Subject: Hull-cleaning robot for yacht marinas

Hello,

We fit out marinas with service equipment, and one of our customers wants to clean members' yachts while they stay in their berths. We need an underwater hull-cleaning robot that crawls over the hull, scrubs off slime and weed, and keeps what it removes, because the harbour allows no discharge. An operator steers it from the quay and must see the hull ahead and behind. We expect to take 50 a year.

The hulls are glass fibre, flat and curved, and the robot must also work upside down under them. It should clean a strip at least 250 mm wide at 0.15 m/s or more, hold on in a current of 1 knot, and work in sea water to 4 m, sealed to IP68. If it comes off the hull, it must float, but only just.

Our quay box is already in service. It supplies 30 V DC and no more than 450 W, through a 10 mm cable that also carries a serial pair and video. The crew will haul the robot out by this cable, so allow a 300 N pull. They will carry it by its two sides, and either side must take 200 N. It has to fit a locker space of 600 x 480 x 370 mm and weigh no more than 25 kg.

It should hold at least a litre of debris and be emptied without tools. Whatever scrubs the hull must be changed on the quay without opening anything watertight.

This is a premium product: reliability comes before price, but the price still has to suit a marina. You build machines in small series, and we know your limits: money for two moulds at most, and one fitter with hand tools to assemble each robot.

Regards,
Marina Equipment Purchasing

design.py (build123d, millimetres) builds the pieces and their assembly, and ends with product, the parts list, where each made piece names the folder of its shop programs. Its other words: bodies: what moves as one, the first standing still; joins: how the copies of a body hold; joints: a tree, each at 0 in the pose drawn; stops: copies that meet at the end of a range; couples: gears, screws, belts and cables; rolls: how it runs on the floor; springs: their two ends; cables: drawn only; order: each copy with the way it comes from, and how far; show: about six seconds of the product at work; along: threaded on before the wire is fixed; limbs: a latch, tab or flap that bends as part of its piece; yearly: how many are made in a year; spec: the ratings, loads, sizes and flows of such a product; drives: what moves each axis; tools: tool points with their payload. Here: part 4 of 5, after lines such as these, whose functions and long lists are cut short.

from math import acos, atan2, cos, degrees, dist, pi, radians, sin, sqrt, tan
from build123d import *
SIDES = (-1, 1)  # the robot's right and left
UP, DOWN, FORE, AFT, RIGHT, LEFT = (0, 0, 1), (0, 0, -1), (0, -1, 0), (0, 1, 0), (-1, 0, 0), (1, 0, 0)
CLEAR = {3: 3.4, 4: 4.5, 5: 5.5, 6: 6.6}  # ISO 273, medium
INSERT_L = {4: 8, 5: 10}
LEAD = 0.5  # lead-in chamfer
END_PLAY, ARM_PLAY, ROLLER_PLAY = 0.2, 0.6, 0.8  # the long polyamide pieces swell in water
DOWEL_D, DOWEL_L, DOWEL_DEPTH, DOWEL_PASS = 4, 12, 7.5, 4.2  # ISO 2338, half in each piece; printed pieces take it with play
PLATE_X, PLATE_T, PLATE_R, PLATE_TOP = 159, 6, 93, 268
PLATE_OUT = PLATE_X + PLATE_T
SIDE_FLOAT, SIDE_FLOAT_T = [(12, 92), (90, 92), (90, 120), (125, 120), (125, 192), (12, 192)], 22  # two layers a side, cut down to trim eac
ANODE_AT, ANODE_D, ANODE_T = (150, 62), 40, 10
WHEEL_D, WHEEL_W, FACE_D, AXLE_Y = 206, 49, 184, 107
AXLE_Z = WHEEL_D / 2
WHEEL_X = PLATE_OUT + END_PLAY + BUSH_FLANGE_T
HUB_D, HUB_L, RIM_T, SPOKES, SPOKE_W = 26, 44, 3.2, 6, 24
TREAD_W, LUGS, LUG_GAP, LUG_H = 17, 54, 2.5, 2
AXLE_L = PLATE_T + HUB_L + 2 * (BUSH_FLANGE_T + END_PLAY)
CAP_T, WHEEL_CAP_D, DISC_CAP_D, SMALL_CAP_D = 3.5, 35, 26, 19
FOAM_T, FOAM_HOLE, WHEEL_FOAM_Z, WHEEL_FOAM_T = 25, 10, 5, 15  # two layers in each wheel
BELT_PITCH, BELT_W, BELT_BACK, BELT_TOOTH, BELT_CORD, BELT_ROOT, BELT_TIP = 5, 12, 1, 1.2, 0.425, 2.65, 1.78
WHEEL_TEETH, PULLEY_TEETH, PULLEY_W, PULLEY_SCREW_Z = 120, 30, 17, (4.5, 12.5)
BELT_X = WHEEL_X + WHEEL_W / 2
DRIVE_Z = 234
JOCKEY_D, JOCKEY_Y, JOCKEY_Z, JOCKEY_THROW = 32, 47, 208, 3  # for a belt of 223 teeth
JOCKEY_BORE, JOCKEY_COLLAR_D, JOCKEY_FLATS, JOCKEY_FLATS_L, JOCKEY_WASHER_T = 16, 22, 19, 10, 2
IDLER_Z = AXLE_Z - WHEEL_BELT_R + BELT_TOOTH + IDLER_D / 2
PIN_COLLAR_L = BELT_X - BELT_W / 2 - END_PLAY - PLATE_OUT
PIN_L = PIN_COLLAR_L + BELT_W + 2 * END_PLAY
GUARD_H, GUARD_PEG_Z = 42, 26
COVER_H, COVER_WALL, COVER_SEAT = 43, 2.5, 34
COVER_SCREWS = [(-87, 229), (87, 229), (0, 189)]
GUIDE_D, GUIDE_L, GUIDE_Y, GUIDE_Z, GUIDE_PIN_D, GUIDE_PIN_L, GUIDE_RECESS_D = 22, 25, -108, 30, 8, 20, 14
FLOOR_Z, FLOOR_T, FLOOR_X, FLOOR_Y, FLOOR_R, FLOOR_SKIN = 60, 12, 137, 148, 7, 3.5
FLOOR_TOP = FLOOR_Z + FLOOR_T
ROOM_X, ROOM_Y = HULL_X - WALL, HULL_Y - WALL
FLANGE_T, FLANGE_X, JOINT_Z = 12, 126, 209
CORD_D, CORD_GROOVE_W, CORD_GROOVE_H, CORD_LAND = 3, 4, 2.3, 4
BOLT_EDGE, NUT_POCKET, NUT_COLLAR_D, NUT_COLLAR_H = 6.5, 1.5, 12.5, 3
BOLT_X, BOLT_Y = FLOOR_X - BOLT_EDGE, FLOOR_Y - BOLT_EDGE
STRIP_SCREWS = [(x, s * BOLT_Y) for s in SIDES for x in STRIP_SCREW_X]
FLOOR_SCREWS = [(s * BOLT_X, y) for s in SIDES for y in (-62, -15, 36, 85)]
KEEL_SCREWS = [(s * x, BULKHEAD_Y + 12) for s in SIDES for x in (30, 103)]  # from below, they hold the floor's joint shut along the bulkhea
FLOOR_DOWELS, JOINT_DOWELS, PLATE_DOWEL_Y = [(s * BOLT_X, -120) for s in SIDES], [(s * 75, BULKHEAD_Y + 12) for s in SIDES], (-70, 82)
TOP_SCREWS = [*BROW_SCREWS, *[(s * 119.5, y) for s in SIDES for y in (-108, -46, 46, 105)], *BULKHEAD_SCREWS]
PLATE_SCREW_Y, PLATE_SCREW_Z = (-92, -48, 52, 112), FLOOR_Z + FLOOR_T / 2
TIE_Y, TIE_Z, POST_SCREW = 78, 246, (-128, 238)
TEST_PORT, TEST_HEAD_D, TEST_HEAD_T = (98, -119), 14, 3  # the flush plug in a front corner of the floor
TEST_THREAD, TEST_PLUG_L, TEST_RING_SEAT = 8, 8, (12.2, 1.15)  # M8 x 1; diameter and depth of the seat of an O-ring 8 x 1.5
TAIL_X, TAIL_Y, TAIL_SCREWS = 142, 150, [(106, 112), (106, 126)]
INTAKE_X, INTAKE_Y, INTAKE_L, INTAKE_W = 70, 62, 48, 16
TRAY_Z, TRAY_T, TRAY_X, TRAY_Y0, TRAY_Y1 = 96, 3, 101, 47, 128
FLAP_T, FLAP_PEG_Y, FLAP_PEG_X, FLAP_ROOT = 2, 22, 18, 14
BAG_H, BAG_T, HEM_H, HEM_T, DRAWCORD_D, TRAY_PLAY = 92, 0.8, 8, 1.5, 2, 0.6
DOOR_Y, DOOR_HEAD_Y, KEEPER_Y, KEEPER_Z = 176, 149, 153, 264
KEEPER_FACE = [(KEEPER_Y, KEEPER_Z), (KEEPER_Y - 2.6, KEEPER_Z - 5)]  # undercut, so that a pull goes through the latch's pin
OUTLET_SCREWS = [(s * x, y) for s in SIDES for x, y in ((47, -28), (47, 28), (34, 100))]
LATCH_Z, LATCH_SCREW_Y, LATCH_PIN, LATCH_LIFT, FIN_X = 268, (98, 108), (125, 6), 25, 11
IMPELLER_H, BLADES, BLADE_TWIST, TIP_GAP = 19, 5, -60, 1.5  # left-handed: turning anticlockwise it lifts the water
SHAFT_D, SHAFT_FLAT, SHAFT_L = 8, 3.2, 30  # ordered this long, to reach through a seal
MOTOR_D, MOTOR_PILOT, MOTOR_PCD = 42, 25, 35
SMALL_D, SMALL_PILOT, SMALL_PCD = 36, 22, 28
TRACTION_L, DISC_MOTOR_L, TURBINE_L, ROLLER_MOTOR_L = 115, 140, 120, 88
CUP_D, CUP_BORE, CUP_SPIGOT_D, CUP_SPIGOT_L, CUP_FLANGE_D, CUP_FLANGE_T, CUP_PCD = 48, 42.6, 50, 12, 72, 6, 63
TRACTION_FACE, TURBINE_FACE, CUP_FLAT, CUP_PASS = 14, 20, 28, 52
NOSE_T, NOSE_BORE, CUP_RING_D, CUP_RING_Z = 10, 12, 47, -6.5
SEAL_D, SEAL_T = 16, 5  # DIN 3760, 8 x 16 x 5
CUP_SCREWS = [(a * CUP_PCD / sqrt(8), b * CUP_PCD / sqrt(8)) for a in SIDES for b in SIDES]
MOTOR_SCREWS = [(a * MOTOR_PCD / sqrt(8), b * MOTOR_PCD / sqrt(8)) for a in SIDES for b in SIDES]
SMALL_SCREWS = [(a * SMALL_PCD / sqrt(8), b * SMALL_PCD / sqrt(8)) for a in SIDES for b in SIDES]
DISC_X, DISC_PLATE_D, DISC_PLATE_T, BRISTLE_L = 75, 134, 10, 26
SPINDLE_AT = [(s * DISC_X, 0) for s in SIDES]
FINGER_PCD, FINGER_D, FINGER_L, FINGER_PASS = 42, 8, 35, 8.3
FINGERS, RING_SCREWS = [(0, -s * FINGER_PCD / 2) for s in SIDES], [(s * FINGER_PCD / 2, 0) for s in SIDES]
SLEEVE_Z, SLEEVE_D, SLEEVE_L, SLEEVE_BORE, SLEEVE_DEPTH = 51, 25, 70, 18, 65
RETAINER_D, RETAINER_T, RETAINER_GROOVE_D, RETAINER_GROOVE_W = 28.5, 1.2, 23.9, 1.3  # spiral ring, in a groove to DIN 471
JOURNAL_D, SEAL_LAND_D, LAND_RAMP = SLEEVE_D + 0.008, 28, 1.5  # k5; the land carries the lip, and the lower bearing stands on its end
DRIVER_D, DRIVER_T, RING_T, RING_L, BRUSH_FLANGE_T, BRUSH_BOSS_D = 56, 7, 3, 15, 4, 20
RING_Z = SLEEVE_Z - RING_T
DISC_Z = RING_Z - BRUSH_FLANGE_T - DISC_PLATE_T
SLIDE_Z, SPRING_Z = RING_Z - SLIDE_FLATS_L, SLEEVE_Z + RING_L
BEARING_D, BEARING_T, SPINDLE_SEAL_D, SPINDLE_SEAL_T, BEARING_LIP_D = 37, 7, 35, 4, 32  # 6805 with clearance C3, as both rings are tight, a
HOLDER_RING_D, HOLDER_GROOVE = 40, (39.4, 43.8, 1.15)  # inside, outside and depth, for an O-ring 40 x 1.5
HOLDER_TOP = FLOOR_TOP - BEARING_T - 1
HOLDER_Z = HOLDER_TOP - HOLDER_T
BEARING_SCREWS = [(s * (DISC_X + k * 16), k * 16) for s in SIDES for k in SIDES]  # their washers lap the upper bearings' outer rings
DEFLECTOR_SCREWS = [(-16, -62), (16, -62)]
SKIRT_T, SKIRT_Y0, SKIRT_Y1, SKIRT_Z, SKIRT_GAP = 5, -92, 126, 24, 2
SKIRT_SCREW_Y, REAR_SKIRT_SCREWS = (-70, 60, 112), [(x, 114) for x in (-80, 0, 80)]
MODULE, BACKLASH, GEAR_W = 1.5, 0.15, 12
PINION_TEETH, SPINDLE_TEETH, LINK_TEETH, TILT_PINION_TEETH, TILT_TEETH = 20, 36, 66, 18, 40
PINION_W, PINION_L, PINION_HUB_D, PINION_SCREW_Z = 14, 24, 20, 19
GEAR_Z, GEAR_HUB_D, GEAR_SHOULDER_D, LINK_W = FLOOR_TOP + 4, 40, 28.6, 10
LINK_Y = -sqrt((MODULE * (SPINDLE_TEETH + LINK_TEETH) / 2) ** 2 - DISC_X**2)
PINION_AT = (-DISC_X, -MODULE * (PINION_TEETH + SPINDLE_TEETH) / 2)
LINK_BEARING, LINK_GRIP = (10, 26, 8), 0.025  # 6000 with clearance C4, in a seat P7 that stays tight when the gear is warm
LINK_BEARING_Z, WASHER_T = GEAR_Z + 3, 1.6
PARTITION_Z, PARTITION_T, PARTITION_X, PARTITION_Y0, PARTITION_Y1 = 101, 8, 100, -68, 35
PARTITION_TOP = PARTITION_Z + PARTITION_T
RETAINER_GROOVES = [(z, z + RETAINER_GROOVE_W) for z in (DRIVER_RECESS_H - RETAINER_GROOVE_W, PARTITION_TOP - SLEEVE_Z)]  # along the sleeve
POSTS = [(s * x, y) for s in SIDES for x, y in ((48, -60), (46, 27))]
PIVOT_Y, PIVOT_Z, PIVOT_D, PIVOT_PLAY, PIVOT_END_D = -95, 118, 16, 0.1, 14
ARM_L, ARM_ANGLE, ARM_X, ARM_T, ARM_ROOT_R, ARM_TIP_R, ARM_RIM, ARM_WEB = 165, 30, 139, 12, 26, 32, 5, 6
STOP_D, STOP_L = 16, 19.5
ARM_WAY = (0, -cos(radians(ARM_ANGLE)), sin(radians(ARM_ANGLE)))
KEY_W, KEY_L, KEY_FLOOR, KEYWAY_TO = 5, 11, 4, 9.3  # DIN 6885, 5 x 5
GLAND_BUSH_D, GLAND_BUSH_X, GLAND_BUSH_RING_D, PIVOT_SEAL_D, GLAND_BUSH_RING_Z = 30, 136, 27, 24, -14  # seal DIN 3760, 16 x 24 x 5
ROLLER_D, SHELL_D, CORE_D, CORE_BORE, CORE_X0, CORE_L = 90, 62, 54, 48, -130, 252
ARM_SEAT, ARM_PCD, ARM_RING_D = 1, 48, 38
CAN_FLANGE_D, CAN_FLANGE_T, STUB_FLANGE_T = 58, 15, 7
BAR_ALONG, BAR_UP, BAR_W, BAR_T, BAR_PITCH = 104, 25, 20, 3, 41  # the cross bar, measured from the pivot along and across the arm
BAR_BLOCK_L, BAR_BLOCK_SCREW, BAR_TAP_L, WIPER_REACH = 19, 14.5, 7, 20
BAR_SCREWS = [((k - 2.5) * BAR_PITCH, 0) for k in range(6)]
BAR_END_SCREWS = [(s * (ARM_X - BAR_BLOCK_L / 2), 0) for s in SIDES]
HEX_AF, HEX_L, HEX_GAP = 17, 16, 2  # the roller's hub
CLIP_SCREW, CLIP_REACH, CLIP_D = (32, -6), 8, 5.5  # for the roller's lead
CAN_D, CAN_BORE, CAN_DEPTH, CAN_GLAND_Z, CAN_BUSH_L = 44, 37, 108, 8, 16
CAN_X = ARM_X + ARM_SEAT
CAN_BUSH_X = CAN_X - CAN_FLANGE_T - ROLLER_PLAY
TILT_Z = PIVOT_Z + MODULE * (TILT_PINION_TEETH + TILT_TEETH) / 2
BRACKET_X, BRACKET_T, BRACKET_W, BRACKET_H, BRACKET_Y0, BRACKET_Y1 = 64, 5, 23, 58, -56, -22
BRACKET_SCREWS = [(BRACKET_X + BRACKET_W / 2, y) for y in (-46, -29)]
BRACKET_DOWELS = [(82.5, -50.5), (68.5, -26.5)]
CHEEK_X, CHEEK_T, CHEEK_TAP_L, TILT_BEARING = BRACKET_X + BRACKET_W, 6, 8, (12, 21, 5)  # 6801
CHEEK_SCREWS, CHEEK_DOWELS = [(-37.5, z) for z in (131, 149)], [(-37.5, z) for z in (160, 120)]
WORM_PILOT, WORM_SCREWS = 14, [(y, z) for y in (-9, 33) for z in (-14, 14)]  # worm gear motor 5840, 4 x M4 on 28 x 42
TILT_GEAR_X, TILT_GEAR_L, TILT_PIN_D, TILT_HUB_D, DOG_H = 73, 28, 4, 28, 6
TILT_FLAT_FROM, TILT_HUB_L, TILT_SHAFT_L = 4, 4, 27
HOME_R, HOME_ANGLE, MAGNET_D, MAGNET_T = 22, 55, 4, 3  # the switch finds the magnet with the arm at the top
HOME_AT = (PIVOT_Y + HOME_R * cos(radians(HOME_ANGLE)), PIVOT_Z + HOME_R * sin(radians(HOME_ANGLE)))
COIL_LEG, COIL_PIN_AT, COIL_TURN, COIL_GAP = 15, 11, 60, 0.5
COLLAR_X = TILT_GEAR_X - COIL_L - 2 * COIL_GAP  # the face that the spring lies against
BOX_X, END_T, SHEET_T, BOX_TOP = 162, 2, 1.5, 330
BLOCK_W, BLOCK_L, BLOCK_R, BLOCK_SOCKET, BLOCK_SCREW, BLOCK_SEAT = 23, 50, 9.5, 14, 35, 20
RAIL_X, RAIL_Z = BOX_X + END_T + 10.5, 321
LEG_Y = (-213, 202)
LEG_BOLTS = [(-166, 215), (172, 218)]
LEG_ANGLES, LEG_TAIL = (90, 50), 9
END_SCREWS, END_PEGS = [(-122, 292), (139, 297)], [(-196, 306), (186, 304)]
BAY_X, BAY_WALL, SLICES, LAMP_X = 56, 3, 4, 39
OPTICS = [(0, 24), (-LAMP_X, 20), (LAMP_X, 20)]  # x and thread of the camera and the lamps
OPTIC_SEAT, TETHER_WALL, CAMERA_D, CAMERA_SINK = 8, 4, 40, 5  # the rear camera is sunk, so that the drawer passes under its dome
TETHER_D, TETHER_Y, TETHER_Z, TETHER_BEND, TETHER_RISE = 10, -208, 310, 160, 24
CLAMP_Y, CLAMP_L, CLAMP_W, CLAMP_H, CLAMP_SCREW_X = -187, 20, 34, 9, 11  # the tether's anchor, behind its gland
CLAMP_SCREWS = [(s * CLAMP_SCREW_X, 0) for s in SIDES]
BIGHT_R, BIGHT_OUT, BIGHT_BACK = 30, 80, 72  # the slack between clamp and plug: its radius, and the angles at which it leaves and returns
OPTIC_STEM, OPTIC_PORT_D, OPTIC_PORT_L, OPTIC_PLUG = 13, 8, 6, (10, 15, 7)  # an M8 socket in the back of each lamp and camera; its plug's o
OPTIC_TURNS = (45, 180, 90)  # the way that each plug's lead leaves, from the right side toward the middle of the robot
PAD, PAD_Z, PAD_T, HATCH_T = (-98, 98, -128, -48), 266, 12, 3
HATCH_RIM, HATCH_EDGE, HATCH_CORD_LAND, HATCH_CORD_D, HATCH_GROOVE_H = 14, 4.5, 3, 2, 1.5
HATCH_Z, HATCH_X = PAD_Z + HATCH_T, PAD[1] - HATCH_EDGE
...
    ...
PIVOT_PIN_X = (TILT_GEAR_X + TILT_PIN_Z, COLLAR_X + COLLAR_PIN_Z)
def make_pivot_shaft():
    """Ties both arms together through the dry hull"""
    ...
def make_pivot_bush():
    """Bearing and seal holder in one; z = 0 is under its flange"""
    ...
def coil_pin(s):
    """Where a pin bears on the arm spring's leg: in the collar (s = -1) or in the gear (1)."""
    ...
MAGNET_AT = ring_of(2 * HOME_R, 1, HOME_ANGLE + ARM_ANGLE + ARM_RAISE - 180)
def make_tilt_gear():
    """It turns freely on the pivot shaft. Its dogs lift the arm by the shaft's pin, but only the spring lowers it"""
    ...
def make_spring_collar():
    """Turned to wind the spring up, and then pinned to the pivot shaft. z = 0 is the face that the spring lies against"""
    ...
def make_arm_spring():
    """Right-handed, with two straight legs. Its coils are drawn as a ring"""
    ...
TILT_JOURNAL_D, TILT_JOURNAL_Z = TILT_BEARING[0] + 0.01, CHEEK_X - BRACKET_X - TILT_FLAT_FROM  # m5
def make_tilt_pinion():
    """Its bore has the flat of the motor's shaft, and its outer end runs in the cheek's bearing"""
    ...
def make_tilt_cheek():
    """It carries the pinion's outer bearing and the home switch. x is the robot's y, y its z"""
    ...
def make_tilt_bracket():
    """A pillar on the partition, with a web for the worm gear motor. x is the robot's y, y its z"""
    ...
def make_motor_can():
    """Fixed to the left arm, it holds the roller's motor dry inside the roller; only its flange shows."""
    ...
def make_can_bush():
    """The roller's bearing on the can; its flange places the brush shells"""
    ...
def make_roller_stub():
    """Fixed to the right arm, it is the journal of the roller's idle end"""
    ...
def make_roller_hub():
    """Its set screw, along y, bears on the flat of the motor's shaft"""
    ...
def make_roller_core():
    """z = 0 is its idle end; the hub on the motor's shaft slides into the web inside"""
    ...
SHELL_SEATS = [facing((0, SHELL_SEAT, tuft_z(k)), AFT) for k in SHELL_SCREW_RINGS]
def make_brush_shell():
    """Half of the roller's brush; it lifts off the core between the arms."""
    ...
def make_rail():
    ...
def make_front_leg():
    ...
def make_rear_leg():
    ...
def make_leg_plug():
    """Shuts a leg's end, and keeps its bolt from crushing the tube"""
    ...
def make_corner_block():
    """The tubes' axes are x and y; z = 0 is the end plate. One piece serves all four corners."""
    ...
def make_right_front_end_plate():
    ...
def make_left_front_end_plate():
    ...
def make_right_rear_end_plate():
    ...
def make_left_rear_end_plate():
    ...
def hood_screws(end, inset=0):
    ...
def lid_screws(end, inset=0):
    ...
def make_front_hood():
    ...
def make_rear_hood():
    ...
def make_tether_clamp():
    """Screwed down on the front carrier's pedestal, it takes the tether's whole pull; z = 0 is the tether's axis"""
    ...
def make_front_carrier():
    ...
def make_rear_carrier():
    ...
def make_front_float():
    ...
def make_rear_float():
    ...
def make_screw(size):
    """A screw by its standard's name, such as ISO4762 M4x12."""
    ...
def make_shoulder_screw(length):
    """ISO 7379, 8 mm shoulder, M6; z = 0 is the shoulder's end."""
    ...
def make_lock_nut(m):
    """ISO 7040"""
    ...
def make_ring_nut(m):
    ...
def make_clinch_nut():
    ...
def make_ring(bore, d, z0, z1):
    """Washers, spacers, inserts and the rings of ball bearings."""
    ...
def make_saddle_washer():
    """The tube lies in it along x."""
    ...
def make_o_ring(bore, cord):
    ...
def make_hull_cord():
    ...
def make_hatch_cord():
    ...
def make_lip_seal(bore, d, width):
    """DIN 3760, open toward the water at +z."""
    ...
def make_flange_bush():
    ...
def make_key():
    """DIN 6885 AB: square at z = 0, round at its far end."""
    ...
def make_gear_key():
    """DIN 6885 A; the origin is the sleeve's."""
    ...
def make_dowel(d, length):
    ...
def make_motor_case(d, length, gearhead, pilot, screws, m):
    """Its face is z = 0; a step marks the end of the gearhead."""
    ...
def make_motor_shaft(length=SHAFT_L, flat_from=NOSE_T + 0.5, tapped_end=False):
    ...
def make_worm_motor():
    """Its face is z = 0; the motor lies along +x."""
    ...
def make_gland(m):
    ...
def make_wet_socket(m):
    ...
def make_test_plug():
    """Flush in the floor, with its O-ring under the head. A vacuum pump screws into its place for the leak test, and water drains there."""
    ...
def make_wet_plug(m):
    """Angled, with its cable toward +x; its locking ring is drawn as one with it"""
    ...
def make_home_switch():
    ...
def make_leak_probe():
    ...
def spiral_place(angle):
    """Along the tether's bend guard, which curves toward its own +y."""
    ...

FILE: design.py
def make_tether_gland():
    """M20 x 1.5 with a spiral bend guard, whose turns are drawn as rings"""
    turns = 10
    with BuildPart() as gland:
        turned((0, -10), (20, -10), (20, 0), (27, 0), (27, 2), (20, 2), (20, 12), (23.5, 12), (23.5, 29), (20, 34), (0, 34))
        extrude(hexagon(24, 2), 6)
        extrude(hexagon(24, 12), 14)
        holes(on(34, [(0, 0)]), TETHER_D + 0.4, 44)
        for k in range(turns):
            d, bore = 23.5 - 0.55 * k, TETHER_D + 1.4 - 0.08 * k
            with BuildPart(mode=Mode.PRIVATE) as turn:
                revolve(closed([((d / 2 - 2.4, -5.6), (d / 2, -2.8), (d / 2 - 2.4, 0)), ((bore / 2, 0), (bore / 2, -7.5)), ((bore / 2, -7.5), (d / 2 - 2.4, -7.5))], Plane.XZ), Axis.Z)
            with Locations(spiral_place(TETHER_RISE * (k + 0.9) / (turns - 0.1))):
                add(turn.part)
    return gland.part


def optic_stem(thread):
    """The threaded body of a lamp or camera, and the sealed socket in its back."""
    return (0, -OPTIC_STEM - OPTIC_PORT_L), (OPTIC_PORT_D, -OPTIC_STEM - OPTIC_PORT_L), (OPTIC_PORT_D, -OPTIC_STEM), (thread, -OPTIC_STEM), (thread, 0)


def make_optic_plug():
    """Angled, with its cable toward +x; its locking ring is drawn as one with it"""
    height, reach, d = OPTIC_PLUG
    m, top = OPTIC_PORT_D, height + d / 2
    with BuildPart() as plug_:
        turned((m, LEAD), (m + 4, LEAD), (m + 4, top), (m + 2, top + 1), (0, top + 1), (0, OPTIC_PORT_L), (m, OPTIC_PORT_L))
        bosses([facing((reach, 0, height), (1, 0, 0))], d, reach)
    return plug_.part


def make_lamp(thread=20, d=26, dome=3):
    """A sealed lamp that goes in from outside, and is plugged once its nut is on; it looks along +z."""
    with BuildPart() as optic:
        turned(*optic_stem(thread), (d, 0), (d, 3), (d - 2, 4), (0, 4))
        with BuildSketch(Plane.XZ):
            with BuildLine():
                SagittaArc((0, 4 + dome), (d / 2 - 2, 4), dome * 0.28)
                Polyline((d / 2 - 2, 4), (0, 4), (0, 4 + dome))
            make_face()
        revolve(axis=Axis.Z)
    return optic.part


def make_camera():
    """It screws in from outside, and looks along +z through its dome."""
    with BuildPart() as camera:
        turned(*optic_stem(24), (CAMERA_D, 0), (CAMERA_D, 3), (CAMERA_D - 2, 4), (CAMERA_D - 4, 4), (CAMERA_D - 4, 8), (0, 8))
        with Locations((0, 0, 8)):
            Sphere(CAMERA_D / 2 - 2, arc_size1=0, align=(Align.CENTER, Align.CENTER, Align.MIN))
    return camera.part


def plug_body(kind, z):
    """The section of a plug, with the rib that keys it."""
    width, depth, socket, height = PLUGS[kind]
    x, y = width / 2 - 0.8, depth / 2 - 0.8
    return outline([(-x, -y), (-1, -y), (-1, -depth / 2), (1, -depth / 2), (1, -y), (x, -y), (x, y), (-x, y)], Plane.XY.offset(z))


def make_socket(kind):
    width, depth, socket, height = PLUGS[kind]
    with BuildPart() as body:
        block(-width / 2, width / 2, -depth / 2, depth / 2, 0, socket)
        extrude(plug_body(kind, 2), socket, mode=Mode.SUBTRACT)
    return body.part


def make_plug(kind):
    width, depth, socket, height = PLUGS[kind]
    with BuildPart() as body:
        extrude(plug_body(kind, 2), socket - 2)
        block(-width / 2, width / 2, -depth / 2, depth / 2, socket, height)
    return body.part


def make_latch():
    """The fixed part of the drawer's latch; z = 0 is its seat."""
    y, z = LATCH_PIN
    with BuildPart() as latch:
        block(-9, 9, LATCH_SCREW_Y[0] - 6, y + 5, 0, 1.2)
        for s in SIDES:
            extrude(outline([(y - 13, 0), (y + 5, 0), (y + 5, z + 3), (y - 5, z + 3)], Plane.YZ.offset(s * 8.4)), 0.6, both=True)
        bosses([outward(1, 11, y, z)], 4, 22)
        holes(on(1.2, [(0, y) for y in LATCH_SCREW_Y]), 3.2, 1.2)
    return latch.part


def make_latch_claw():
    """It lies behind the drawer's keeper, and a thumb on its tail lifts it."""
    (y, z), (y0, z0), (y1, z1) = LATCH_PIN, *[(a + 1, b + 0.7 - LATCH_Z) for a, b in KEEPER_FACE]  # its tip stops short of the keeper's foot
    with BuildPart() as claw:
        extrude(outline([(y - 3, z + 2), (y - 12, z + 7), (y - 11.4, z + 8.1), (y - 2.7, z + 3.2), (y + 5, z + 3.2), (y0 + 2.2, z0 + 0.9), (y1 + 1, z1 - 0.7), (y1, z1), (y0 + 0.35, z0 + 0.5), (y + 4.7, z + 2)], Plane.YZ),
                7.6, both=True)
        bosses([outward(1, 7.6, y, z)], 6, 15.2)
        holes([outward(1, 7.6, y, z)], 4.1, 15.2)
    return claw.part


def make_cable_clip():
    """z = 0 is its seat and the origin its screw; the lead runs along x."""
    eye = facing((4, -CLIP_REACH, CLIP_D / 2), (1, 0, 0))
    with BuildPart() as clip:
        block(-4, 4, -CLIP_REACH, 4, 0, 1)
        bosses([eye], CLIP_D, 8)
        holes([eye], LEAD_D, 8)
        holes(on(1, [(0, 0)]), 3.2, 1)
    return clip.part


# Places

FLIP = Rot(180, 0, 0)
WHEEL_PLACES = [outward(s, WHEEL_X, y, AXLE_Z) for s in SIDES for y in (-AXLE_Y, AXLE_Y)]
AXLE_PLACES = [outward(s, PLATE_X, y, AXLE_Z) for s in SIDES for y in (-AXLE_Y, AXLE_Y)]
IDLER_PLACES = [outward(s, PLATE_OUT, 0, IDLER_Z) for s in SIDES]
JOCKEY_PLACES = [outward(s, PLATE_OUT, k * JOCKEY_Y, JOCKEY_Z) * Rot(0, 0, 90 - 90 * s * k) for s in SIDES for k in SIDES]
JOCKEY_HEADS = [place * Pos(-JOCKEY_THROW, 0, PIN_L) for place in JOCKEY_PLACES]
STOP_PLACES = [facing((s * PLATE_X, y, z), (-s, 0, 0)) for s in SIDES for y, z in ARM_STOPS]
ANODE_PLACES = [facing((s * PLATE_X, *ANODE_AT), (-s, 0, 0)) for s in SIDES]
SIDE_FLOATS = [outward(1, s * (PLATE_X - SIDE_FLOAT_T * (k + 0.5)) - SIDE_FLOAT_T / 2, 0, 0) for s in SIDES for k in range(2)]
GUIDE_PLACES = [facing((s * PLATE_X, GUIDE_Y, GUIDE_Z), (-s, 0, 0)) for s in SIDES]
PULLEY_PLACES = [outward(s, BELT_X - BELT_W / 2 - 1, 0, DRIVE_Z) * Rot(0, 0, 90) for s in SIDES]
CUPS = cup_places()
MOTOR_FACES = [cup * Pos(0, 0, face) for cup, face in zip(CUPS, (TRACTION_FACE, TRACTION_FACE, TURBINE_FACE))]
SPINDLE_TURNS = [meshed((s * DISC_X, 0), SPINDLE_TEETH, (0, LINK_Y), LINK_TEETH, 0) % (360 / SPINDLE_TEETH) + 90 - 90 * s for s in SIDES]
SPINDLES = [Pos(s * DISC_X, 0, 0) * Rot(0, 0, turn) for s, turn in zip(SIDES, SPINDLE_TURNS)]
SLEEVES = [spindle * Pos(0, 0, SLEEVE_Z) for spindle in SPINDLES]
PINION_TURN = meshed(PINION_AT, PINION_TEETH, (-DISC_X, 0), SPINDLE_TEETH, SPINDLE_TURNS[0]) % (360 / PINION_TEETH) + 180
DISC_MOTOR_FACE = Pos(*PINION_AT, PARTITION_TOP) * FLIP
PIVOT = facing((0, PIVOT_Y, PIVOT_Z), (1, 0, 0), ARM_WAY)
PIVOT_BUSHES = [outward(s, GLAND_BUSH_X, PIVOT_Y, PIVOT_Z) for s in SIDES]
ARMS = [facing((s * ARM_X, PIVOT_Y, PIVOT_Z), (s, 0, 0), ARM_WAY) for s in SIDES]
PINION = Pos(*PINION_AT, GEAR_Z - 1) * Rot(0, 0, PINION_TURN)
TILT_GEAR, SPRING_COLLAR = PIVOT * Pos(0, 0, TILT_GEAR_X), PIVOT * Pos(0, 0, COLLAR_X)
ARM_SPRING = SPRING_COLLAR * Pos(0, 0, COIL_GAP) * Rot(0, 0, COIL_TURN)
TILT_TURN = meshed((0, -TILT_Z), TILT_PINION_TEETH, (0, -PIVOT_Z), TILT_TEETH, -ARM_ANGLE) % (360 / TILT_PINION_TEETH)
TILT_PINION = facing((BRACKET_X + TILT_FLAT_FROM, PIVOT_Y, TILT_Z), LEFT, FORE) * Rot(0, 0, TILT_TURN)
ROLLER = PIVOT * Pos(ARM_L, 0, 0)
SHELLS = [ROLLER * Pos(0, 0, CORE_X0) * Rot(0, 0, turn) for turn in (0, 180)]
CAN = ROLLER * Pos(0, 0, CAN_X) * FLIP
BAR = PIVOT * facing((BAR_ALONG, -BAR_UP, 0), FORE, UP)
BAR_BOLTS = [BAR * Pos(x, y) for x, y in BAR_SCREWS]
ROLLER_HUB = CAN * Pos(0, 0, CAN_DEPTH + NOSE_T + HEX_GAP)
CLIP = ARMS[1] * Pos(*CLIP_SCREW) * Rot(0, 180, 0)
CAN_GLAND = CAN * facing((1 - CAN_FLANGE_D / 2, 0, CAN_GLAND_Z), (-1, 0, 0), AFT)
BLOCKS = [facing((s * (BOX_X + END_T), y, RAIL_Z), (s, 0, 0), (0, -s, 0) if s * y > 0 else DOWN) for s in SIDES for y in LEG_Y]
LEG_FEET = [outward(s, PLATE_OUT, *bolt) * Rot(0, 0, 90 - s * way * angle) for s in SIDES for bolt, angle, way in zip(LEG_BOLTS, LEG_ANGLES, (-1, 1))]  # x runs up the tube
LEG_HEAD = Pos(0, 0, 2 * (RAIL_X - PLATE_OUT))
LEG_PLUGS = [foot * facing((0, 0, RAIL_X - PLATE_OUT), (-1, 0, 0), UP) for foot in LEG_FEET]
SLICE_PLACES = [outward(1, s * (BAY_X + BAY_WALL + FOAM_T * (k + 0.5)) - FOAM_T / 2, 0, 0) for s in SIDES for k in range(SLICES)]
TETHER_PLACE = facing((0, TETHER_Y, TETHER_Z), FORE, (1, 0, 0))
CLAMP = Pos(0, CLAMP_Y, TETHER_Z)
CAP_SCREW = Pos(0, 0, CAP_T)
WHEEL_CAPS = [axle * Pos(0, 0, AXLE_L) for axle in AXLE_PLACES]
GUARD_CAPS = [idler * Pos(0, 0, GUARD_H - 2.5) for idler in IDLER_PLACES]
PIVOT_CAPS = [arm * Pos(0, 0, ARM_T) for arm in ARMS]
DISC_CAPS = [spindle * Pos(0, 0, DISC_Z) * FLIP for spindle in SPINDLES]
ROLLER_CAP = ARMS[0] * Pos(ARM_L, 0, ARM_WEB)
INSERTS = {  # each lot goes in from one side
    "joint": on(JOINT_Z, TOP_SCREWS), "keel": on(FLOOR_TOP, KEEL_SCREWS, DOWN), "hatch": on(PAD_Z, HATCH_SCREWS),
    **{f"cup {k + 1}": [cup * Pos(x, y) for x, y in CUP_SCREWS] for k, cup in enumerate(CUPS)},
    "clamp": [CLAMP * Pos(x, y) for x, y in CLAMP_SCREWS],
}
DOWELS = {  # by the piece that holds them
    "Floor-1": floor_dowels(), "Body-1": on(JOINT_Z, JOINT_DOWELS), "Tilt bracket-1": [*on(PARTITION_TOP, BRACKET_DOWELS, DOWN), *[outward(1, CHEEK_X, y, z) for y, z in CHEEK_DOWELS]],
    "Tilt gear-1": [TILT_GEAR * Pos(*coil_pin(1)) * FLIP], "Spring collar-1": [SPRING_COLLAR * Pos(*coil_pin(-1))],
}
WET_PLACES = {  # the sealed sockets, each with x along its plug's cable
    **{name: facing((x, y, HATCH_Z), UP, FORE if "front" in name else AFT) for name, (x, y) in PORTS.items()},
    "roller": facing((SIDE_PORT_X, *SIDE_PORT), LEFT, AFT),
}
TETHER_SOCKET, TEST_PLUG = Pos(*TETHER_PORT, HATCH_Z) * Rot(0, 0, -90 - BIGHT_BACK), Pos(*TEST_PORT, FLOOR_Z + TEST_HEAD_T) * FLIP
PROBES = [Pos(*FLOOR_PROBE), Pos(*ROOF_PROBE) * FLIP]
OPTIC_PLUGS = {(end, x): optic_place(end, x) * Pos(0, 0, -OPTIC_STEM) * FLIP * Rot(0, 0, s * turn) for end, s in enumerate(SIDES) for (x, d), turn in zip(OPTICS, OPTIC_TURNS)}
PORT_RING = Pos(0, 0, PORT_GROOVE_H / 2)
SOCKET_PLACES = {kind: [Pos(*BOARD_AT) * Pos(x, y, BOARD_T) for k, x, y in SOCKETS.values() if k == kind] for kind in PLUGS}

# Screws: standard size and places. All are A4 stainless. Those in metal go in with thread locker; in wet aluminium, they and the pressed pins go in with jointing compound.
SCREWS = {
    "Strip screw": ("ISO7380 M5x30", on(FLOOR_Z, STRIP_SCREWS, DOWN)),
    "Floor screw": ("ISO4762 M5x20", on(FLOOR_TOP + FLANGE_T, FLOOR_SCREWS)),
    "Keel screw": ("ISO4762 M4x20", on(FLOOR_Z, KEEL_SCREWS, DOWN)),
    "Hatch screw": ("ISO7380 M4x10", on(HATCH_Z, HATCH_SCREWS)),
    "Top screw": ("ISO4762 M4x20", on(JOINT_Z + FLANGE_T, TOP_SCREWS)),
    "Plate screw": ("ISO7380 M5x16", [outward(s, PLATE_OUT, y, PLATE_SCREW_Z) for s in SIDES for y in PLATE_SCREW_Y]),  # low heads, which clear the foam in the wheels
    "Cup screw": ("ISO4762 M4x20", [cup * Pos(x, y, CUP_FLANGE_T + PLATE_T) for cup in CUPS[:2] for x, y in CUP_SCREWS]),
    "Turbine cup screw": ("ISO4762 M4x12", [CUPS[2] * Pos(x, y, CUP_FLANGE_T) for x, y in CUP_SCREWS]),
    "Motor screw": ("ISO10642 M4x16", [face * Pos(x, y, t) for face, t in [*[(f, NOSE_T) for f in MOTOR_FACES], (DISC_MOTOR_FACE, PARTITION_T)] for x, y in MOTOR_SCREWS]),
    "Roller motor screw": ("ISO10642 M3x16", [CAN * Pos(x, y, CAN_DEPTH + NOSE_T) for x, y in SMALL_SCREWS]),
    "Tilt motor screw": ("ISO7380 M4x12", [outward(1, BRACKET_X + BRACKET_T, PIVOT_Y + y, TILT_Z + z) for y, z in WORM_SCREWS]),
    "Bracket screw": ("ISO4762 M5x65", on(PARTITION_TOP + BRACKET_H, BRACKET_SCREWS)),
    "Cheek screw": ("ISO7380 M4x12", [outward(1, CHEEK_X + CHEEK_T, y, z) for y, z in CHEEK_SCREWS]),
    "Stop screw": ("ISO10642 M6x25", [place * Pos(0, 0, STOP_L) for place in STOP_PLACES]),
    "Anode screw": ("ISO7380 M6x16", [place * Pos(0, 0, ANODE_T) for place in ANODE_PLACES]),
    "Bearing screw": ("ISO7380 M4x8", on(PARTITION_TOP + WASHER_T, BEARING_SCREWS)),

    "Ring screw": ("ISO10642 M4x10", [spindle * place for spindle in SPINDLES for place in on(RING_Z, RING_SCREWS, DOWN)]),
    "Shell screw": ("TAPPING 2.9x9.5", [shell * seat for shell in SHELLS for seat in SHELL_SEATS]),
    "Partition screw": ("ISO4762 M4x45", on(PARTITION_TOP, POSTS)),
    "Link screw": ("ISO4762 M4x25", on(LINK_BEARING_Z + LINK_BEARING[2] + WASHER_T, [(0, LINK_Y)])),
    "Holder screw": ("ISO10642 M3x10", on(HOLDER_Z, holder_screws(), DOWN)),
    "Pinion set screw": ("ISO4026 M5x6", [PINION * facing((SHAFT_FLAT + 6, 0, PINION_SCREW_Z), (1, 0, 0))]),
    "Pulley set screw": ("ISO4026 M5x12", [pulley * facing((SHAFT_FLAT + 12, 0, z), (1, 0, 0)) for pulley in PULLEY_PLACES for z in PULLEY_SCREW_Z]),
    "Hub set screw": ("ISO4026 M4x5", [ROLLER_HUB * facing((0, SHAFT_FLAT + 5, HEX_L / 2), AFT)]),
    "Bar screw": ("ISO7380 M5x16", [place * Pos(0, 0, BAR_T + 1) for place in BAR_BOLTS]),
    "Bar end screw": ("ISO7380 M4x10", [BAR * Pos(x, y, BAR_T) for x, y in BAR_END_SCREWS]),
    "Block screw": ("ISO7380 M4x25", [BAR * facing((s * (ARM_X - BAR_BLOCK_L), 0, -BAR_BLOCK_SCREW), (-s, 0, 0)) for s in SIDES]),
    "Clip screw": ("ISO7380 M3x6", [CLIP * Pos(0, 0, 1)]),
    "Front tie screw": ("ISO4762 M5x60", [outward(s, PLATE_OUT, -TIE_Y, TIE_Z) for s in SIDES]),
    "Rear tie screw": ("ISO4762 M5x16", [outward(s, PLATE_OUT, TIE_Y, TIE_Z) for s in SIDES]),
    "Post screw": ("TAPPING 3.5x16", [outward(s, PLATE_OUT, *POST_SCREW) for s in SIDES]),
    "Tail screw": ("TAPPING 3.5x13", [Location((s * x, y, tail_seat(y))) for s in SIDES for x, y in TAIL_SCREWS]),
    "Outlet screw": ("TAPPING 3.5x13", [Location((x, y, outlet_seat(y))) for x, y in OUTLET_SCREWS]),
    "Latch screw": ("TAPPING 2.9x9.5", on(LATCH_Z + 1.2, [(0, y) for y in LATCH_SCREW_Y])),
    "Board screw": ("TAPPING 2.9x9.5", [Pos(*BOARD_AT) * Pos(x, y, BOARD_T) for x, y in BOARD_SCREWS]),
    "Impeller screw": ("ISO7380 M4x10", [MOTOR_FACES[2] * Pos(0, 0, SHAFT_L + 2)]),
    "Cap screw": ("ISO10642 M5x16", [place * CAP_SCREW for place in (*WHEEL_CAPS, *PIVOT_CAPS, ROLLER_CAP)]),
    "Guard screw": ("ISO10642 M5x20", [place * CAP_SCREW for place in GUARD_CAPS]),
    "Brush screw": ("ISO10642 M5x20", [place * CAP_SCREW for place in DISC_CAPS]),
    "Cover screw": ("ISO4762 M5x40", [outward(s, PLATE_OUT + COVER_SEAT, y, z) for s in SIDES for y, z in COVER_SCREWS]),
    "Jockey bolt": ("ISO7380 M6x40", [place * Pos(0, 0, JOCKEY_WASHER_T) for place in JOCKEY_HEADS]),
    "Arm screw": ("ISO7380 M3x12", [arm * Pos(ARM_L + x, y, ARM_WEB) for arm in ARMS for x, y in ARM_SCREWS]),
    "Deflector screw": ("ISO4762 M4x20", on(FLOOR_Z - 14, DEFLECTOR_SCREWS, DOWN)),
    "Skirt screw": ("ISO7380 M4x10", [*[facing((s * (PLATE_X - SKIRT_T), y, SKIRT_Z), (-s, 0, 0)) for s in SIDES for y in SKIRT_SCREW_Y], *on(FLOOR_Z - 2, REAR_SKIRT_SCREWS, DOWN)]),
    "Leg bolt": ("ISO7380 M6x25", [foot * LEG_HEAD for foot in LEG_FEET]),
    "Corner screw": ("ISO4762 M4x25", [outward(s, BOX_X + END_T + BLOCK_SEAT, y, z) for s in SIDES for end in (0, 1) for y, z in block_screws(end)]),
    "End screw": ("TAPPING 3.5x13", [outward(s, BOX_X + END_T, y, z) for s in SIDES for y, z in END_SCREWS]),
    "Hood screw": ("TAPPING 3.5x9.5", [*hood_screws(0), *hood_screws(1)]),
    "Clamp screw": ("ISO4762 M4x16", [place * Pos(0, 0, CLAMP_H) for place in INSERTS["clamp"]]),
    "Lid screw": ("TAPPING 2.9x6.5", [*lid_screws(0), *lid_screws(1)]),
}


def copies(shape, places):
    return [place * shape for place in places]


def screws(name):
    size, places = SCREWS[name]
    return copies(make_screw(size), places)


if __name__ == "__main__":
    SPINDLE_BEARINGS = [spindle * Pos(0, 0, z) for z in (FLOOR_TOP - BEARING_T, PARTITION_TOP - BEARING_T) for spindle in SPINDLES]
    LINK = Pos(0, LINK_Y, LINK_BEARING_Z)
    assembly = Compound(children=[
        Location() * make_floor(),  # Floor-1
        Location() * make_body(),  # Body-1
        Location() * make_top(),  # Top-1
        *copies(make_edge_strip(), [Rot(0, 0, a) * Pos(0, -BOLT_Y, FLOOR_Z) for a in (0, 180)]),  # Edge strip
        *copies(make_hull_cord(), [Pos(0, 0, FLOOR_TOP + CORD_GROOVE_H / 2), Pos(0, 0, JOINT_Z - CORD_GROOVE_H / 2)]),  # Hull cord
        *copies(make_side_plate(), [outward(1, x, 0, 0) for x in (-PLATE_OUT, PLATE_X)]),  # Side plate
        *copies(make_side_float(), SIDE_FLOATS),  # Side float
        *copies(make_ring(CLEAR[6], ANODE_D, 0, ANODE_T), ANODE_PLACES),  # Anode
        Location() * make_right_post(),  # Right post-1
        Location() * make_left_post(),  # Left post-1
        Location() * make_right_tail_cap(),  # Right tail cap-1
        Location() * make_left_tail_cap(),  # Left tail cap-1
        Pos(*BOARD_AT) * make_board(),  # Control board-1
        *copies(make_socket("Supply"), SOCKET_PLACES["Supply"]),  # Supply socket
        *copies(make_plug("Supply"), SOCKET_PLACES["Supply"]),  # Supply plug
        *copies(make_socket("Motor"), SOCKET_PLACES["Motor"]),  # Motor socket
        *copies(make_plug("Motor"), SOCKET_PLACES["Motor"]),  # Motor plug
        *copies(make_socket("Six-way"), SOCKET_PLACES["Six-way"]),  # Six-way socket
        *copies(make_plug("Six-way"), SOCKET_PLACES["Six-way"]),  # Six-way plug
        *copies(make_socket("Three-way"), SOCKET_PLACES["Three-way"]),  # Three-way socket
        *copies(make_plug("Three-way"), SOCKET_PLACES["Three-way"]),  # Three-way plug
        *copies(make_socket("Seven-way"), SOCKET_PLACES["Seven-way"]),  # Seven-way socket
        *copies(make_plug("Seven-way"), SOCKET_PLACES["Seven-way"]),  # Seven-way plug
        *copies(make_socket("Two-way"), SOCKET_PLACES["Two-way"]),  # Two-way socket
        *copies(make_plug("Two-way"), SOCKET_PLACES["Two-way"]),  # Two-way plug
        *copies(make_socket("Small six-way"), SOCKET_PLACES["Small six-way"]),  # Small six-way socket
        *copies(make_plug("Small six-way"), SOCKET_PLACES["Small six-way"]),  # Small six-way plug
        *copies(make_socket("Small three-way"), SOCKET_PLACES["Small three-way"]),  # Small three-way socket
        *copies(make_plug("Small three-way"), SOCKET_PLACES["Small three-way"]),  # Small three-way plug
        *copies(make_socket("Small two-way"), SOCKET_PLACES["Small two-way"]),  # Small two-way socket
        *copies(make_plug("Small two-way"), SOCKET_PLACES["Small two-way"]),  # Small two-way plug
        *copies(make_leak_probe(), PROBES),  # Leak probe
        Pos(0, 0, PAD_Z) * make_hatch(),  # Hatch-1
        Pos(0, 0, PAD_Z - HATCH_GROOVE_H / 2) * make_hatch_cord(),  # Hatch cord-1
        *copies(make_wet_socket(12), WET_PLACES.values()),  # Wet socket
        *copies(make_wet_plug(12), WET_PLACES.values()),  # Wet plug
        TEST_PLUG * make_test_plug(),  # Test plug-1
        TEST_PLUG * Pos(0, 0, -TEST_RING_SEAT[1] / 2) * make_o_ring(TEST_THREAD, 1.5),  # Test O-ring-1
        *copies(make_o_ring(13, 1.5), [place * PORT_RING for place in WET_PLACES.values()]),  # Socket O-ring
        *copies(make_ring_nut(12), [*on(PAD_Z, PORTS.values(), DOWN), outward(1, ROOM_X, *SIDE_PORT) * FLIP]),  # Socket nut
        TETHER_SOCKET * make_wet_socket(16),  # Tether socket-1
        TETHER_SOCKET * make_wet_plug(16),  # Tether plug-1
        TETHER_SOCKET * PORT_RING * make_o_ring(17, 1.5),  # Tether O-ring-1
        Pos(*TETHER_PORT, PAD_Z) * FLIP * make_ring_nut(16),  # Tether nut-1
        CAN_GLAND * make_gland(8),  # Small gland-1
        # Filter and turbine
        Location() * make_filter_drawer(),  # Filter drawer-1
        facing((0, DOOR_Y - 12, 0), FORE, (1, 0, 0)) * make_door_float(),  # Door float-1
        *copies(make_flap(), [Pos(s * INTAKE_X, INTAKE_Y, TRAY_Z + TRAY_T) for s in SIDES]),  # Flap
        Pos(0, 0, TRAY_Z + TRAY_T) * make_filter_bag(),  # Filter bag-1
        Pos(0, 0, TRAY_Z + TRAY_T + HEM_H - BAG_T - DRAWCORD_D / 2) * make_drawcord(),  # Drawcord-1
        Location() * make_outlet_cover(),  # Outlet cover-1
        Pos(0, 0, LATCH_Z) * make_latch(),  # Latch-1
        Pos(0, 0, LATCH_Z) * make_latch_claw(),  # Latch claw-1
        MOTOR_FACES[2] * make_motor_case(MOTOR_D, TURBINE_L, 12, MOTOR_PILOT, MOTOR_SCREWS, 4),  # Turbine motor-1
        MOTOR_FACES[2] * make_motor_shaft(tapped_end=True),  # Turbine motor shaft-1
        MOTOR_FACES[2] * Pos(0, 0, SHAFT_L + 2 - IMPELLER_H) * make_impeller(),  # Impeller-1
        CUPS[2] * make_turbine_cup(),  # Turbine cup-1
        *copies(make_traction_cup(), CUPS[:2]),  # Traction cup
        *copies(make_o_ring(CUP_RING_D, 2), [cup * Pos(0, 0, CUP_RING_Z) for cup in CUPS]),  # Cup O-ring
        *copies(make_lip_seal(SHAFT_D, SEAL_D, SEAL_T), [face * Pos(0, 0, NOSE_T - SEAL_T) for face in (*MOTOR_FACES, CAN * Pos(0, 0, CAN_DEPTH))]),  # Motor seal
        # Running gear
        *copies(make_motor_case(MOTOR_D, TRACTION_L, 58, MOTOR_PILOT, MOTOR_SCREWS, 4), MOTOR_FACES[:2]),  # Traction motor
        *copies(make_motor_shaft(), [face * Rot(0, 0, 90) for face in MOTOR_FACES[:2]]),  # Traction motor shaft
        *copies(make_pulley(), PULLEY_PLACES),  # Drive pulley
        *copies(make_belt(), [outward(s, BELT_X, 0, 0) for s in SIDES]),  # Belt
        *copies(make_axle(), AXLE_PLACES),  # Axle
        *copies(make_wheel(), WHEEL_PLACES),  # Wheel
        *copies(make_tread(), [wheel * place for wheel in WHEEL_PLACES for place in (Pos(0, 0, TREAD_W) * FLIP, Pos(0, 0, WHEEL_W - TREAD_W))]),  # Tread
        *copies(make_wheel_float(), [wheel * Pos(0, 0, WHEEL_FOAM_Z + k * WHEEL_FOAM_T) for wheel in WHEEL_PLACES for k in (1, 0)]),  # Wheel float
        *copies(make_flange_bush(), [*[wheel * place for wheel in WHEEL_PLACES for place in (FLIP, Pos(0, 0, HUB_L))], ROLLER * Pos(0, 0, CORE_X0 + 2) * FLIP]),  # Flange bush
        *copies(make_wheel_cap(), WHEEL_CAPS),  # Wheel cap
        *copies(make_idler_pin(), IDLER_PLACES),  # Idler pin
        *copies(make_idler(), [place * Pos(0, 0, PIN_COLLAR_L + END_PLAY) for place in IDLER_PLACES]),  # Idler
        *copies(make_idler_guard(), IDLER_PLACES),  # Idler guard
        *copies(make_small_cap(), [*GUARD_CAPS, *PIVOT_CAPS]),  # Small cap
        *copies(make_jockey_sleeve(), JOCKEY_PLACES),  # Jockey sleeve
        *copies(make_jockey(), [place * Pos(0, 0, PIN_COLLAR_L + END_PLAY) for place in JOCKEY_PLACES]),  # Jockey
        *copies(make_ring(CLEAR[6], JOCKEY_COLLAR_D, 0, JOCKEY_WASHER_T), JOCKEY_HEADS),  # Jockey washer
        *copies(make_drive_cover(), [outward(s, PLATE_OUT, 0, 0) for s in SIDES]),  # Drive cover
        *copies(make_guide_roller(), [place * Pos(0, 0, END_PLAY) for place in GUIDE_PLACES]),  # Guide roller
        *copies(make_shoulder_screw(GUIDE_PIN_L), GUIDE_PLACES),  # Guide pin
        *copies(make_side_skirt(), [Pos(x, (SKIRT_Y0 + SKIRT_Y1) / 2, 0) * Rot(0, 0, 90) for x in (SKIRT_T - PLATE_X, PLATE_X)]),  # Side skirt
        Pos(0, SKIRT_Y1 - SKIRT_T, 0) * make_rear_skirt(),  # Rear skirt-1
        Pos(0, 0, FLOOR_Z) * make_deflector(),  # Deflector-1
        # Disc brushes
        *copies(make_sleeve(), SLEEVES),  # Sleeve
        *copies(make_driver(), SLEEVES),  # Driver
        *copies(make_gear_key(), SLEEVES),  # Gear key
        *copies(make_ring(RETAINER_GROOVE_D, RETAINER_D, 0, RETAINER_T), [sleeve * Pos(0, 0, z) for z in (RETAINER_GROOVES[0][1] - RETAINER_T, RETAINER_GROOVES[1][0]) for sleeve in SLEEVES]),  # Retaining ring
        *copies(make_seal_holder(), on(HOLDER_Z, SPINDLE_AT)),  # Seal holder
        *copies(make_o_ring(HOLDER_RING_D, 1.5), on(HOLDER_TOP - HOLDER_GROOVE[2] / 2, SPINDLE_AT)),  # Holder O-ring
        *copies(make_lip_seal(SEAL_LAND_D, SPINDLE_SEAL_D, SPINDLE_SEAL_T), on(HOLDER_TOP, SPINDLE_AT, DOWN)),  # Spindle seal
        *copies(make_ring(SLEEVE_D, 28.8, 0, BEARING_T), SPINDLE_BEARINGS),  # Spindle bearing inner
        *copies(make_ring(29.2, BEARING_D, 0, BEARING_T), SPINDLE_BEARINGS),  # Spindle bearing outer
        *copies(make_guide_ring(), [spindle * Pos(0, 0, RING_Z) for spindle in SPINDLES]),  # Guide ring
        *copies(make_slide_shaft(), [spindle * Pos(0, 0, SLIDE_Z) for spindle in SPINDLES]),  # Slide shaft
        *copies(make_disc_spring(), [spindle * Pos(0, 0, SPRING_Z) for spindle in SPINDLES]),  # Disc spring
        *copies(make_brush_flange(), [spindle * Pos(0, 0, DISC_Z) for spindle in SPINDLES]),  # Brush flange
        *copies(make_disc_brush(), [spindle * Pos(0, 0, DISC_Z) for spindle in SPINDLES]),  # Disc brush
        *copies(make_brush_cap(), [*DISC_CAPS, ROLLER_CAP]),  # Brush cap
        *copies(make_dowel(FINGER_D, FINGER_L), [sleeve * Pos(x, y, DRIVER_T) * FLIP for sleeve in SLEEVES for x, y in FINGERS]),  # Drive finger
        *copies(make_spindle_gear(), [spindle * Pos(0, 0, FLOOR_TOP) for spindle in SPINDLES]),  # Spindle gear
        Pos(0, LINK_Y, GEAR_Z + 1) * make_link_gear(),  # Link gear-1
        Pos(0, LINK_Y, FLOOR_TOP) * make_link_post(),  # Link post-1
        LINK * make_ring(LINK_BEARING[0], 15.1, 0, LINK_BEARING[2]),  # Link bearing inner-1
        LINK * make_ring(15.5, LINK_BEARING[1], 0, LINK_BEARING[2]),  # Link bearing outer-1
        LINK * Pos(0, 0, LINK_BEARING[2]) * make_ring(4.3, 12, 0, WASHER_T),  # Link washer-1
        *copies(make_ring(4.3, 12, 0, WASHER_T), on(PARTITION_TOP, BEARING_SCREWS)),  # Bearing washer
        *copies(make_partition_post(), on(FLOOR_TOP, POSTS)),  # Partition post
        Pos(0, 0, PARTITION_Z) * make_partition(),  # Partition-1
        DISC_MOTOR_FACE * make_motor_case(MOTOR_D, DISC_MOTOR_L, 30, MOTOR_PILOT, MOTOR_SCREWS, 4),  # Disc motor-1
        Pos(*PINION_AT, PARTITION_TOP) * Rot(0, 0, PINION_TURN) * FLIP * make_motor_shaft(),  # Disc motor shaft-1
        PINION * make_pinion(),  # Pinion-1
        # Roller, arms and tilt drive
        PIVOT * make_pivot_shaft(),  # Pivot shaft-1
        *copies(make_pivot_bush(), PIVOT_BUSHES),  # Pivot bush
        *copies(make_o_ring(GLAND_BUSH_RING_D, 2), [bush * Pos(0, 0, GLAND_BUSH_RING_Z) for bush in PIVOT_BUSHES]),  # Pivot O-ring
        *copies(make_lip_seal(PIVOT_D, PIVOT_SEAL_D, SEAL_T), [bush * Pos(0, 0, -SEAL_T) for bush in PIVOT_BUSHES]),  # Pivot seal
        TILT_GEAR * make_tilt_gear(),  # Tilt gear-1
        TILT_GEAR * Pos(*MAGNET_AT[0], GEAR_W - MAGNET_T) * make_ring(0, MAGNET_D, 0, MAGNET_T),  # Home magnet-1
        SPRING_COLLAR * make_spring_collar(),  # Spring collar-1
        ARM_SPRING * make_arm_spring(),  # Arm spring-1
        *copies(make_dowel(TILT_PIN_D, TILT_HUB_D), [PIVOT * facing((0, -TILT_HUB_D / 2, x), AFT) for x in PIVOT_PIN_X]),  # Tilt pin
        outward(1, BRACKET_X, 0, 0) * make_tilt_bracket(),  # Tilt bracket-1
        outward(1, BRACKET_X, PIVOT_Y, TILT_Z) * make_worm_motor(),  # Tilt motor-1
        TILT_PINION * Pos(0, 0, -TILT_FLAT_FROM) * make_motor_shaft(TILT_SHAFT_L, TILT_FLAT_FROM),  # Tilt motor shaft-1
        TILT_PINION * make_tilt_pinion(),  # Tilt pinion-1
        TILT_PINION * Pos(0, 0, TILT_JOURNAL_Z) * make_ring(TILT_BEARING[0], 14.9, 0, TILT_BEARING[2]),  # Tilt bearing inner-1
        TILT_PINION * Pos(0, 0, TILT_JOURNAL_Z) * make_ring(15.3, TILT_BEARING[1], 0, TILT_BEARING[2]),  # Tilt bearing outer-1
        outward(1, CHEEK_X, 0, 0) * make_tilt_cheek(),  # Tilt cheek-1
        outward(1, CHEEK_X + CHEEK_T, *HOME_AT) * make_home_switch(),  # Home switch-1
        *copies(make_arm_stop(), STOP_PLACES),  # Arm stop
        *copies(make_key(), [arm * Pos(KEY_FLOOR, 0, ARM_T - END_PLAY) for arm in ARMS]),  # Key
        ARMS[0] * make_idle_arm(),  # Idle arm-1
        ARMS[1] * make_motor_arm(),  # Motor arm-1
        ROLLER * Pos(0, 0, -CAN_X) * make_roller_stub(),  # Roller stub-1
        CAN * make_motor_can(),  # Motor can-1
        CAN * Pos(0, 0, -0.55) * make_o_ring(ARM_RING_D, 1.5),  # Can O-ring-1
        CAN * Pos(0, 0, CAN_DEPTH) * make_motor_case(SMALL_D, ROLLER_MOTOR_L, 35, SMALL_PILOT, SMALL_SCREWS, 3),  # Roller motor-1
        CAN * Pos(0, 0, CAN_DEPTH) * Rot(0, 0, 90) * make_motor_shaft(),  # Roller motor shaft-1
        ROLLER_HUB * make_roller_hub(),  # Roller hub-1

        BAR * make_cross_bar(),  # Cross bar-1
        *copies(make_bar_block(), [BAR * Pos(x, y) for x, y in BAR_END_SCREWS]),  # Bar block
        BAR * Pos(0, 0, -FLAP_T) * make_wiper(),  # Wiper-1
        *copies(make_ring(5.3, 10, 0, 1), [place * Pos(0, 0, z) for z in (BAR_T, -FLAP_T - 1) for place in BAR_BOLTS]),  # Bar washer
        *copies(make_lock_nut(5), [place * Pos(0, 0, -FLAP_T - 1) * FLIP for place in BAR_BOLTS]),  # Bar nut
        CLIP * make_cable_clip(),  # Cable clip-1
        ROLLER * Pos(0, 0, CORE_X0) * make_roller_core(),  # Roller core-1
        ROLLER * Pos(0, 0, CAN_BUSH_X) * FLIP * make_can_bush(),  # Can bush-1
        *copies(make_brush_shell(), SHELLS),  # Brush shell
        # Top frame and float boxes
        *copies(make_rail(), [facing((s * RAIL_X, LEG_Y[0] + BLOCK_SOCKET, RAIL_Z), AFT, (1, 0, 0)) for s in SIDES]),  # Rail
        *copies(make_front_leg(), [Pos(s * RAIL_X, LEG_Y[0], RAIL_Z - BLOCK_SOCKET) for s in SIDES]),  # Front leg
        *copies(make_rear_leg(), [Pos(s * RAIL_X, LEG_Y[1], RAIL_Z - BLOCK_SOCKET) * Rot(0, 0, 180) for s in SIDES]),  # Rear leg
        *copies(make_leg_plug(), LEG_PLUGS),  # Leg plug
        *copies(make_saddle_washer(), [*LEG_FEET, *[foot * LEG_HEAD * FLIP for foot in LEG_FEET]]),  # Saddle washer
        *copies(make_corner_block(), BLOCKS),  # Corner block
        outward(1, -BOX_X - END_T, 0, 0) * make_right_front_end_plate(),  # Right front end plate-1
        outward(1, BOX_X, 0, 0) * make_left_front_end_plate(),  # Left front end plate-1
        outward(1, -BOX_X - END_T, 0, 0) * make_right_rear_end_plate(),  # Right rear end plate-1
        outward(1, BOX_X, 0, 0) * make_left_rear_end_plate(),  # Left rear end plate-1
        Location() * make_front_carrier(),  # Front carrier-1
        Location() * make_rear_carrier(),  # Rear carrier-1
        Location() * make_front_hood(),  # Front hood-1
        Location() * make_rear_hood(),  # Rear hood-1
        *copies(make_front_float(), SLICE_PLACES),  # Front float
        *copies(make_rear_float(), SLICE_PLACES),  # Rear float
        *copies(make_camera(), [optic_place(end, 0) for end in (0, 1)]),  # Camera
        *copies(make_lamp(), [optic_place(end, s * LAMP_X) for end in (0, 1) for s in SIDES]),  # Lamp
        *copies(make_optic_plug(), OPTIC_PLUGS.values()),  # Optic plug
        TETHER_PLACE * make_tether_gland(),  # Tether gland-1
        CLAMP * make_tether_clamp(),  # Tether clamp-1
        *copies(make_ring_nut(24), [optic_place(end, 0) * Pos(0, 0, -OPTIC_SEAT) * FLIP for end in (0, 1)]),  # Camera nut
        *copies(make_ring_nut(20), [*[optic_place(end, s * LAMP_X) * Pos(0, 0, -OPTIC_SEAT) * FLIP for end in (0, 1) for s in SIDES], TETHER_PLACE * Pos(0, 0, -TETHER_WALL) * FLIP * Rot(0, 0, 30)]),  # Lock nut
        # Fasteners
        *copies(make_dowel(DOWEL_D, DOWEL_L), [place * Pos(0, 0, -DOWEL_L / 2) for places in DOWELS.values() for place in places]),  # Dowel
        *copies(make_ring(4, 5, -INSERT_L[4], 0), [place for places in INSERTS.values() for place in places]),  # Insert
        *copies(make_ring(5, 6, -INSERT_L[5], 0), tie_places()),  # Tie insert
        *copies(make_clinch_nut(), [facing((s * BOX_X, y, z), (-s, 0, 0)) for s in SIDES for end in (0, 1) for y, z in block_screws(end)]),  # Clinch nut
        *copies(make_lock_nut(5), on(FLOOR_TOP + FLANGE_T - NUT_POCKET, STRIP_SCREWS)),  # Strip nut
        *screws("Strip screw"),  # Strip screw
        *screws("Floor screw"),  # Floor screw
        *screws("Top screw"),  # Top screw
        *screws("Plate screw"),  # Plate screw
        *screws("Cup screw"),  # Cup screw
        *screws("Turbine cup screw"),  # Turbine cup screw
        *screws("Motor screw"),  # Motor screw
        *screws("Roller motor screw"),  # Roller motor screw
        *screws("Tilt motor screw"),  # Tilt motor screw
        *screws("Bracket screw"),  # Bracket screw
        *screws("Partition screw"),  # Partition screw
        *screws("Link screw"),  # Link screw
        *screws("Holder screw"),  # Holder screw
        *screws("Pinion set screw"),  # Pinion set screw
        *screws("Pulley set screw"),  # Pulley set screw
        *screws("Hub set screw"),  # Hub set screw
        *screws("Bar screw"),  # Bar screw
        *screws("Bar end screw"),  # Bar end screw
        *screws("Block screw"),  # Block screw
        *screws("Clip screw"),  # Clip screw
        *screws("Front tie screw"),  # Front tie screw
        *screws("Rear tie screw"),  # Rear tie screw
        *screws("Post screw"),  # Post screw
        *screws("Tail screw"),  # Tail screw
        *screws("Outlet screw"),  # Outlet screw
        *screws("Latch screw"),  # Latch screw
        *screws("Board screw"),  # Board screw
        *screws("Impeller screw"),  # Impeller screw
        *screws("Cap screw"),  # Cap screw
        *screws("Guard screw"),  # Guard screw
        *screws("Brush screw"),  # Brush screw
        *screws("Cover screw"),  # Cover screw
        *screws("Jockey bolt"),  # Jockey bolt
        *screws("Arm screw"),  # Arm screw
        *screws("Deflector screw"),  # Deflector screw
        *screws("Skirt screw"),  # Skirt screw
        *screws("Leg bolt"),  # Leg bolt
        *screws("Corner screw"),  # Corner screw
        *screws("End screw"),  # End screw
        *screws("Hood screw"),  # Hood screw
        *screws("Lid screw"),  # Lid screw
        *screws("Keel screw"),  # Keel screw
        *screws("Hatch screw"),  # Hatch screw
        *screws("Cheek screw"),  # Cheek screw
        *screws("Stop screw"),  # Stop screw
        *screws("Anode screw"),  # Anode screw
        *screws("Bearing screw"),  # Bearing screw
        *screws("Ring screw"),  # Ring screw
        *screws("Shell screw"),  # Shell screw
        *screws("Clamp screw"),  # Clamp screw
    ])


def each(name, count):
    return [f"{name}-{k + 1}" for k in range(count)]


def some(name, *numbers):
    return [f"{name}-{k}" for k in numbers]


def every(name):
    return each(name, len(SCREWS[name][1]))


def connectors(half):
    return [name for kind, places in SOCKET_PLACES.items() for name in each(f"{kind} {half}", len(places))]


def plugs(*leads):
    """The plugs of these leads."""
    return [f"{kind} plug-{[n for n in SOCKETS if SOCKETS[n][0] == kind].index(lead) + 1}" for lead in leads for kind in SOCKETS[lead][:1]]


def lot(name, table, key):
    """The copies that stand at one entry of a table of places."""
    keys = [k for k, places in table.items() for place in places]
    return [f"{name}-{n + 1}" for n, k in enumerate(keys) if k == key]


def share(name, count, k):
    """The k-th lot of count copies, from 0."""
    return some(name, *range(k * count + 1, (k + 1) * count + 1))


def put(names, way=UP, travel=60, **more):
    return {"put": [names] if isinstance(names, str) else names, "from": list(way), "travel": travel, **more}


def group(name, first, *steps):
    return {"group": name, "steps": [{"put": [first] if isinstance(first, str) else first}, *steps]}


def spot(place, x=0, y=0, z=0):
    return tuple((place * Pos(x, y, z)).position)


def way_of(place, x=0, y=0, z=1):
    return tuple(Vector(spot(place, x, y, z)) - Vector(spot(place)))


def dowel_steps(host):
    return [put(name, way_of(place), 20) for name, place in zip(lot("Dowel", DOWELS, host), DOWELS[host])]


def insert_step(key):
    return put(lot("Insert", INSERTS, key), way_of(INSERTS[key][0]))


def hinge(name, at, axis, on="frame", **more):
    return {"name": name, "type": "hinge", "on": on, "moves": name, "at": list(at), "axis": list(axis), **more}


def made(material, finish, *names, **more):
    return {name: {"folder": name.lower().replace(" ", "_").replace("-", "_"), "material": material, "finish": finish, **more} for name in names}
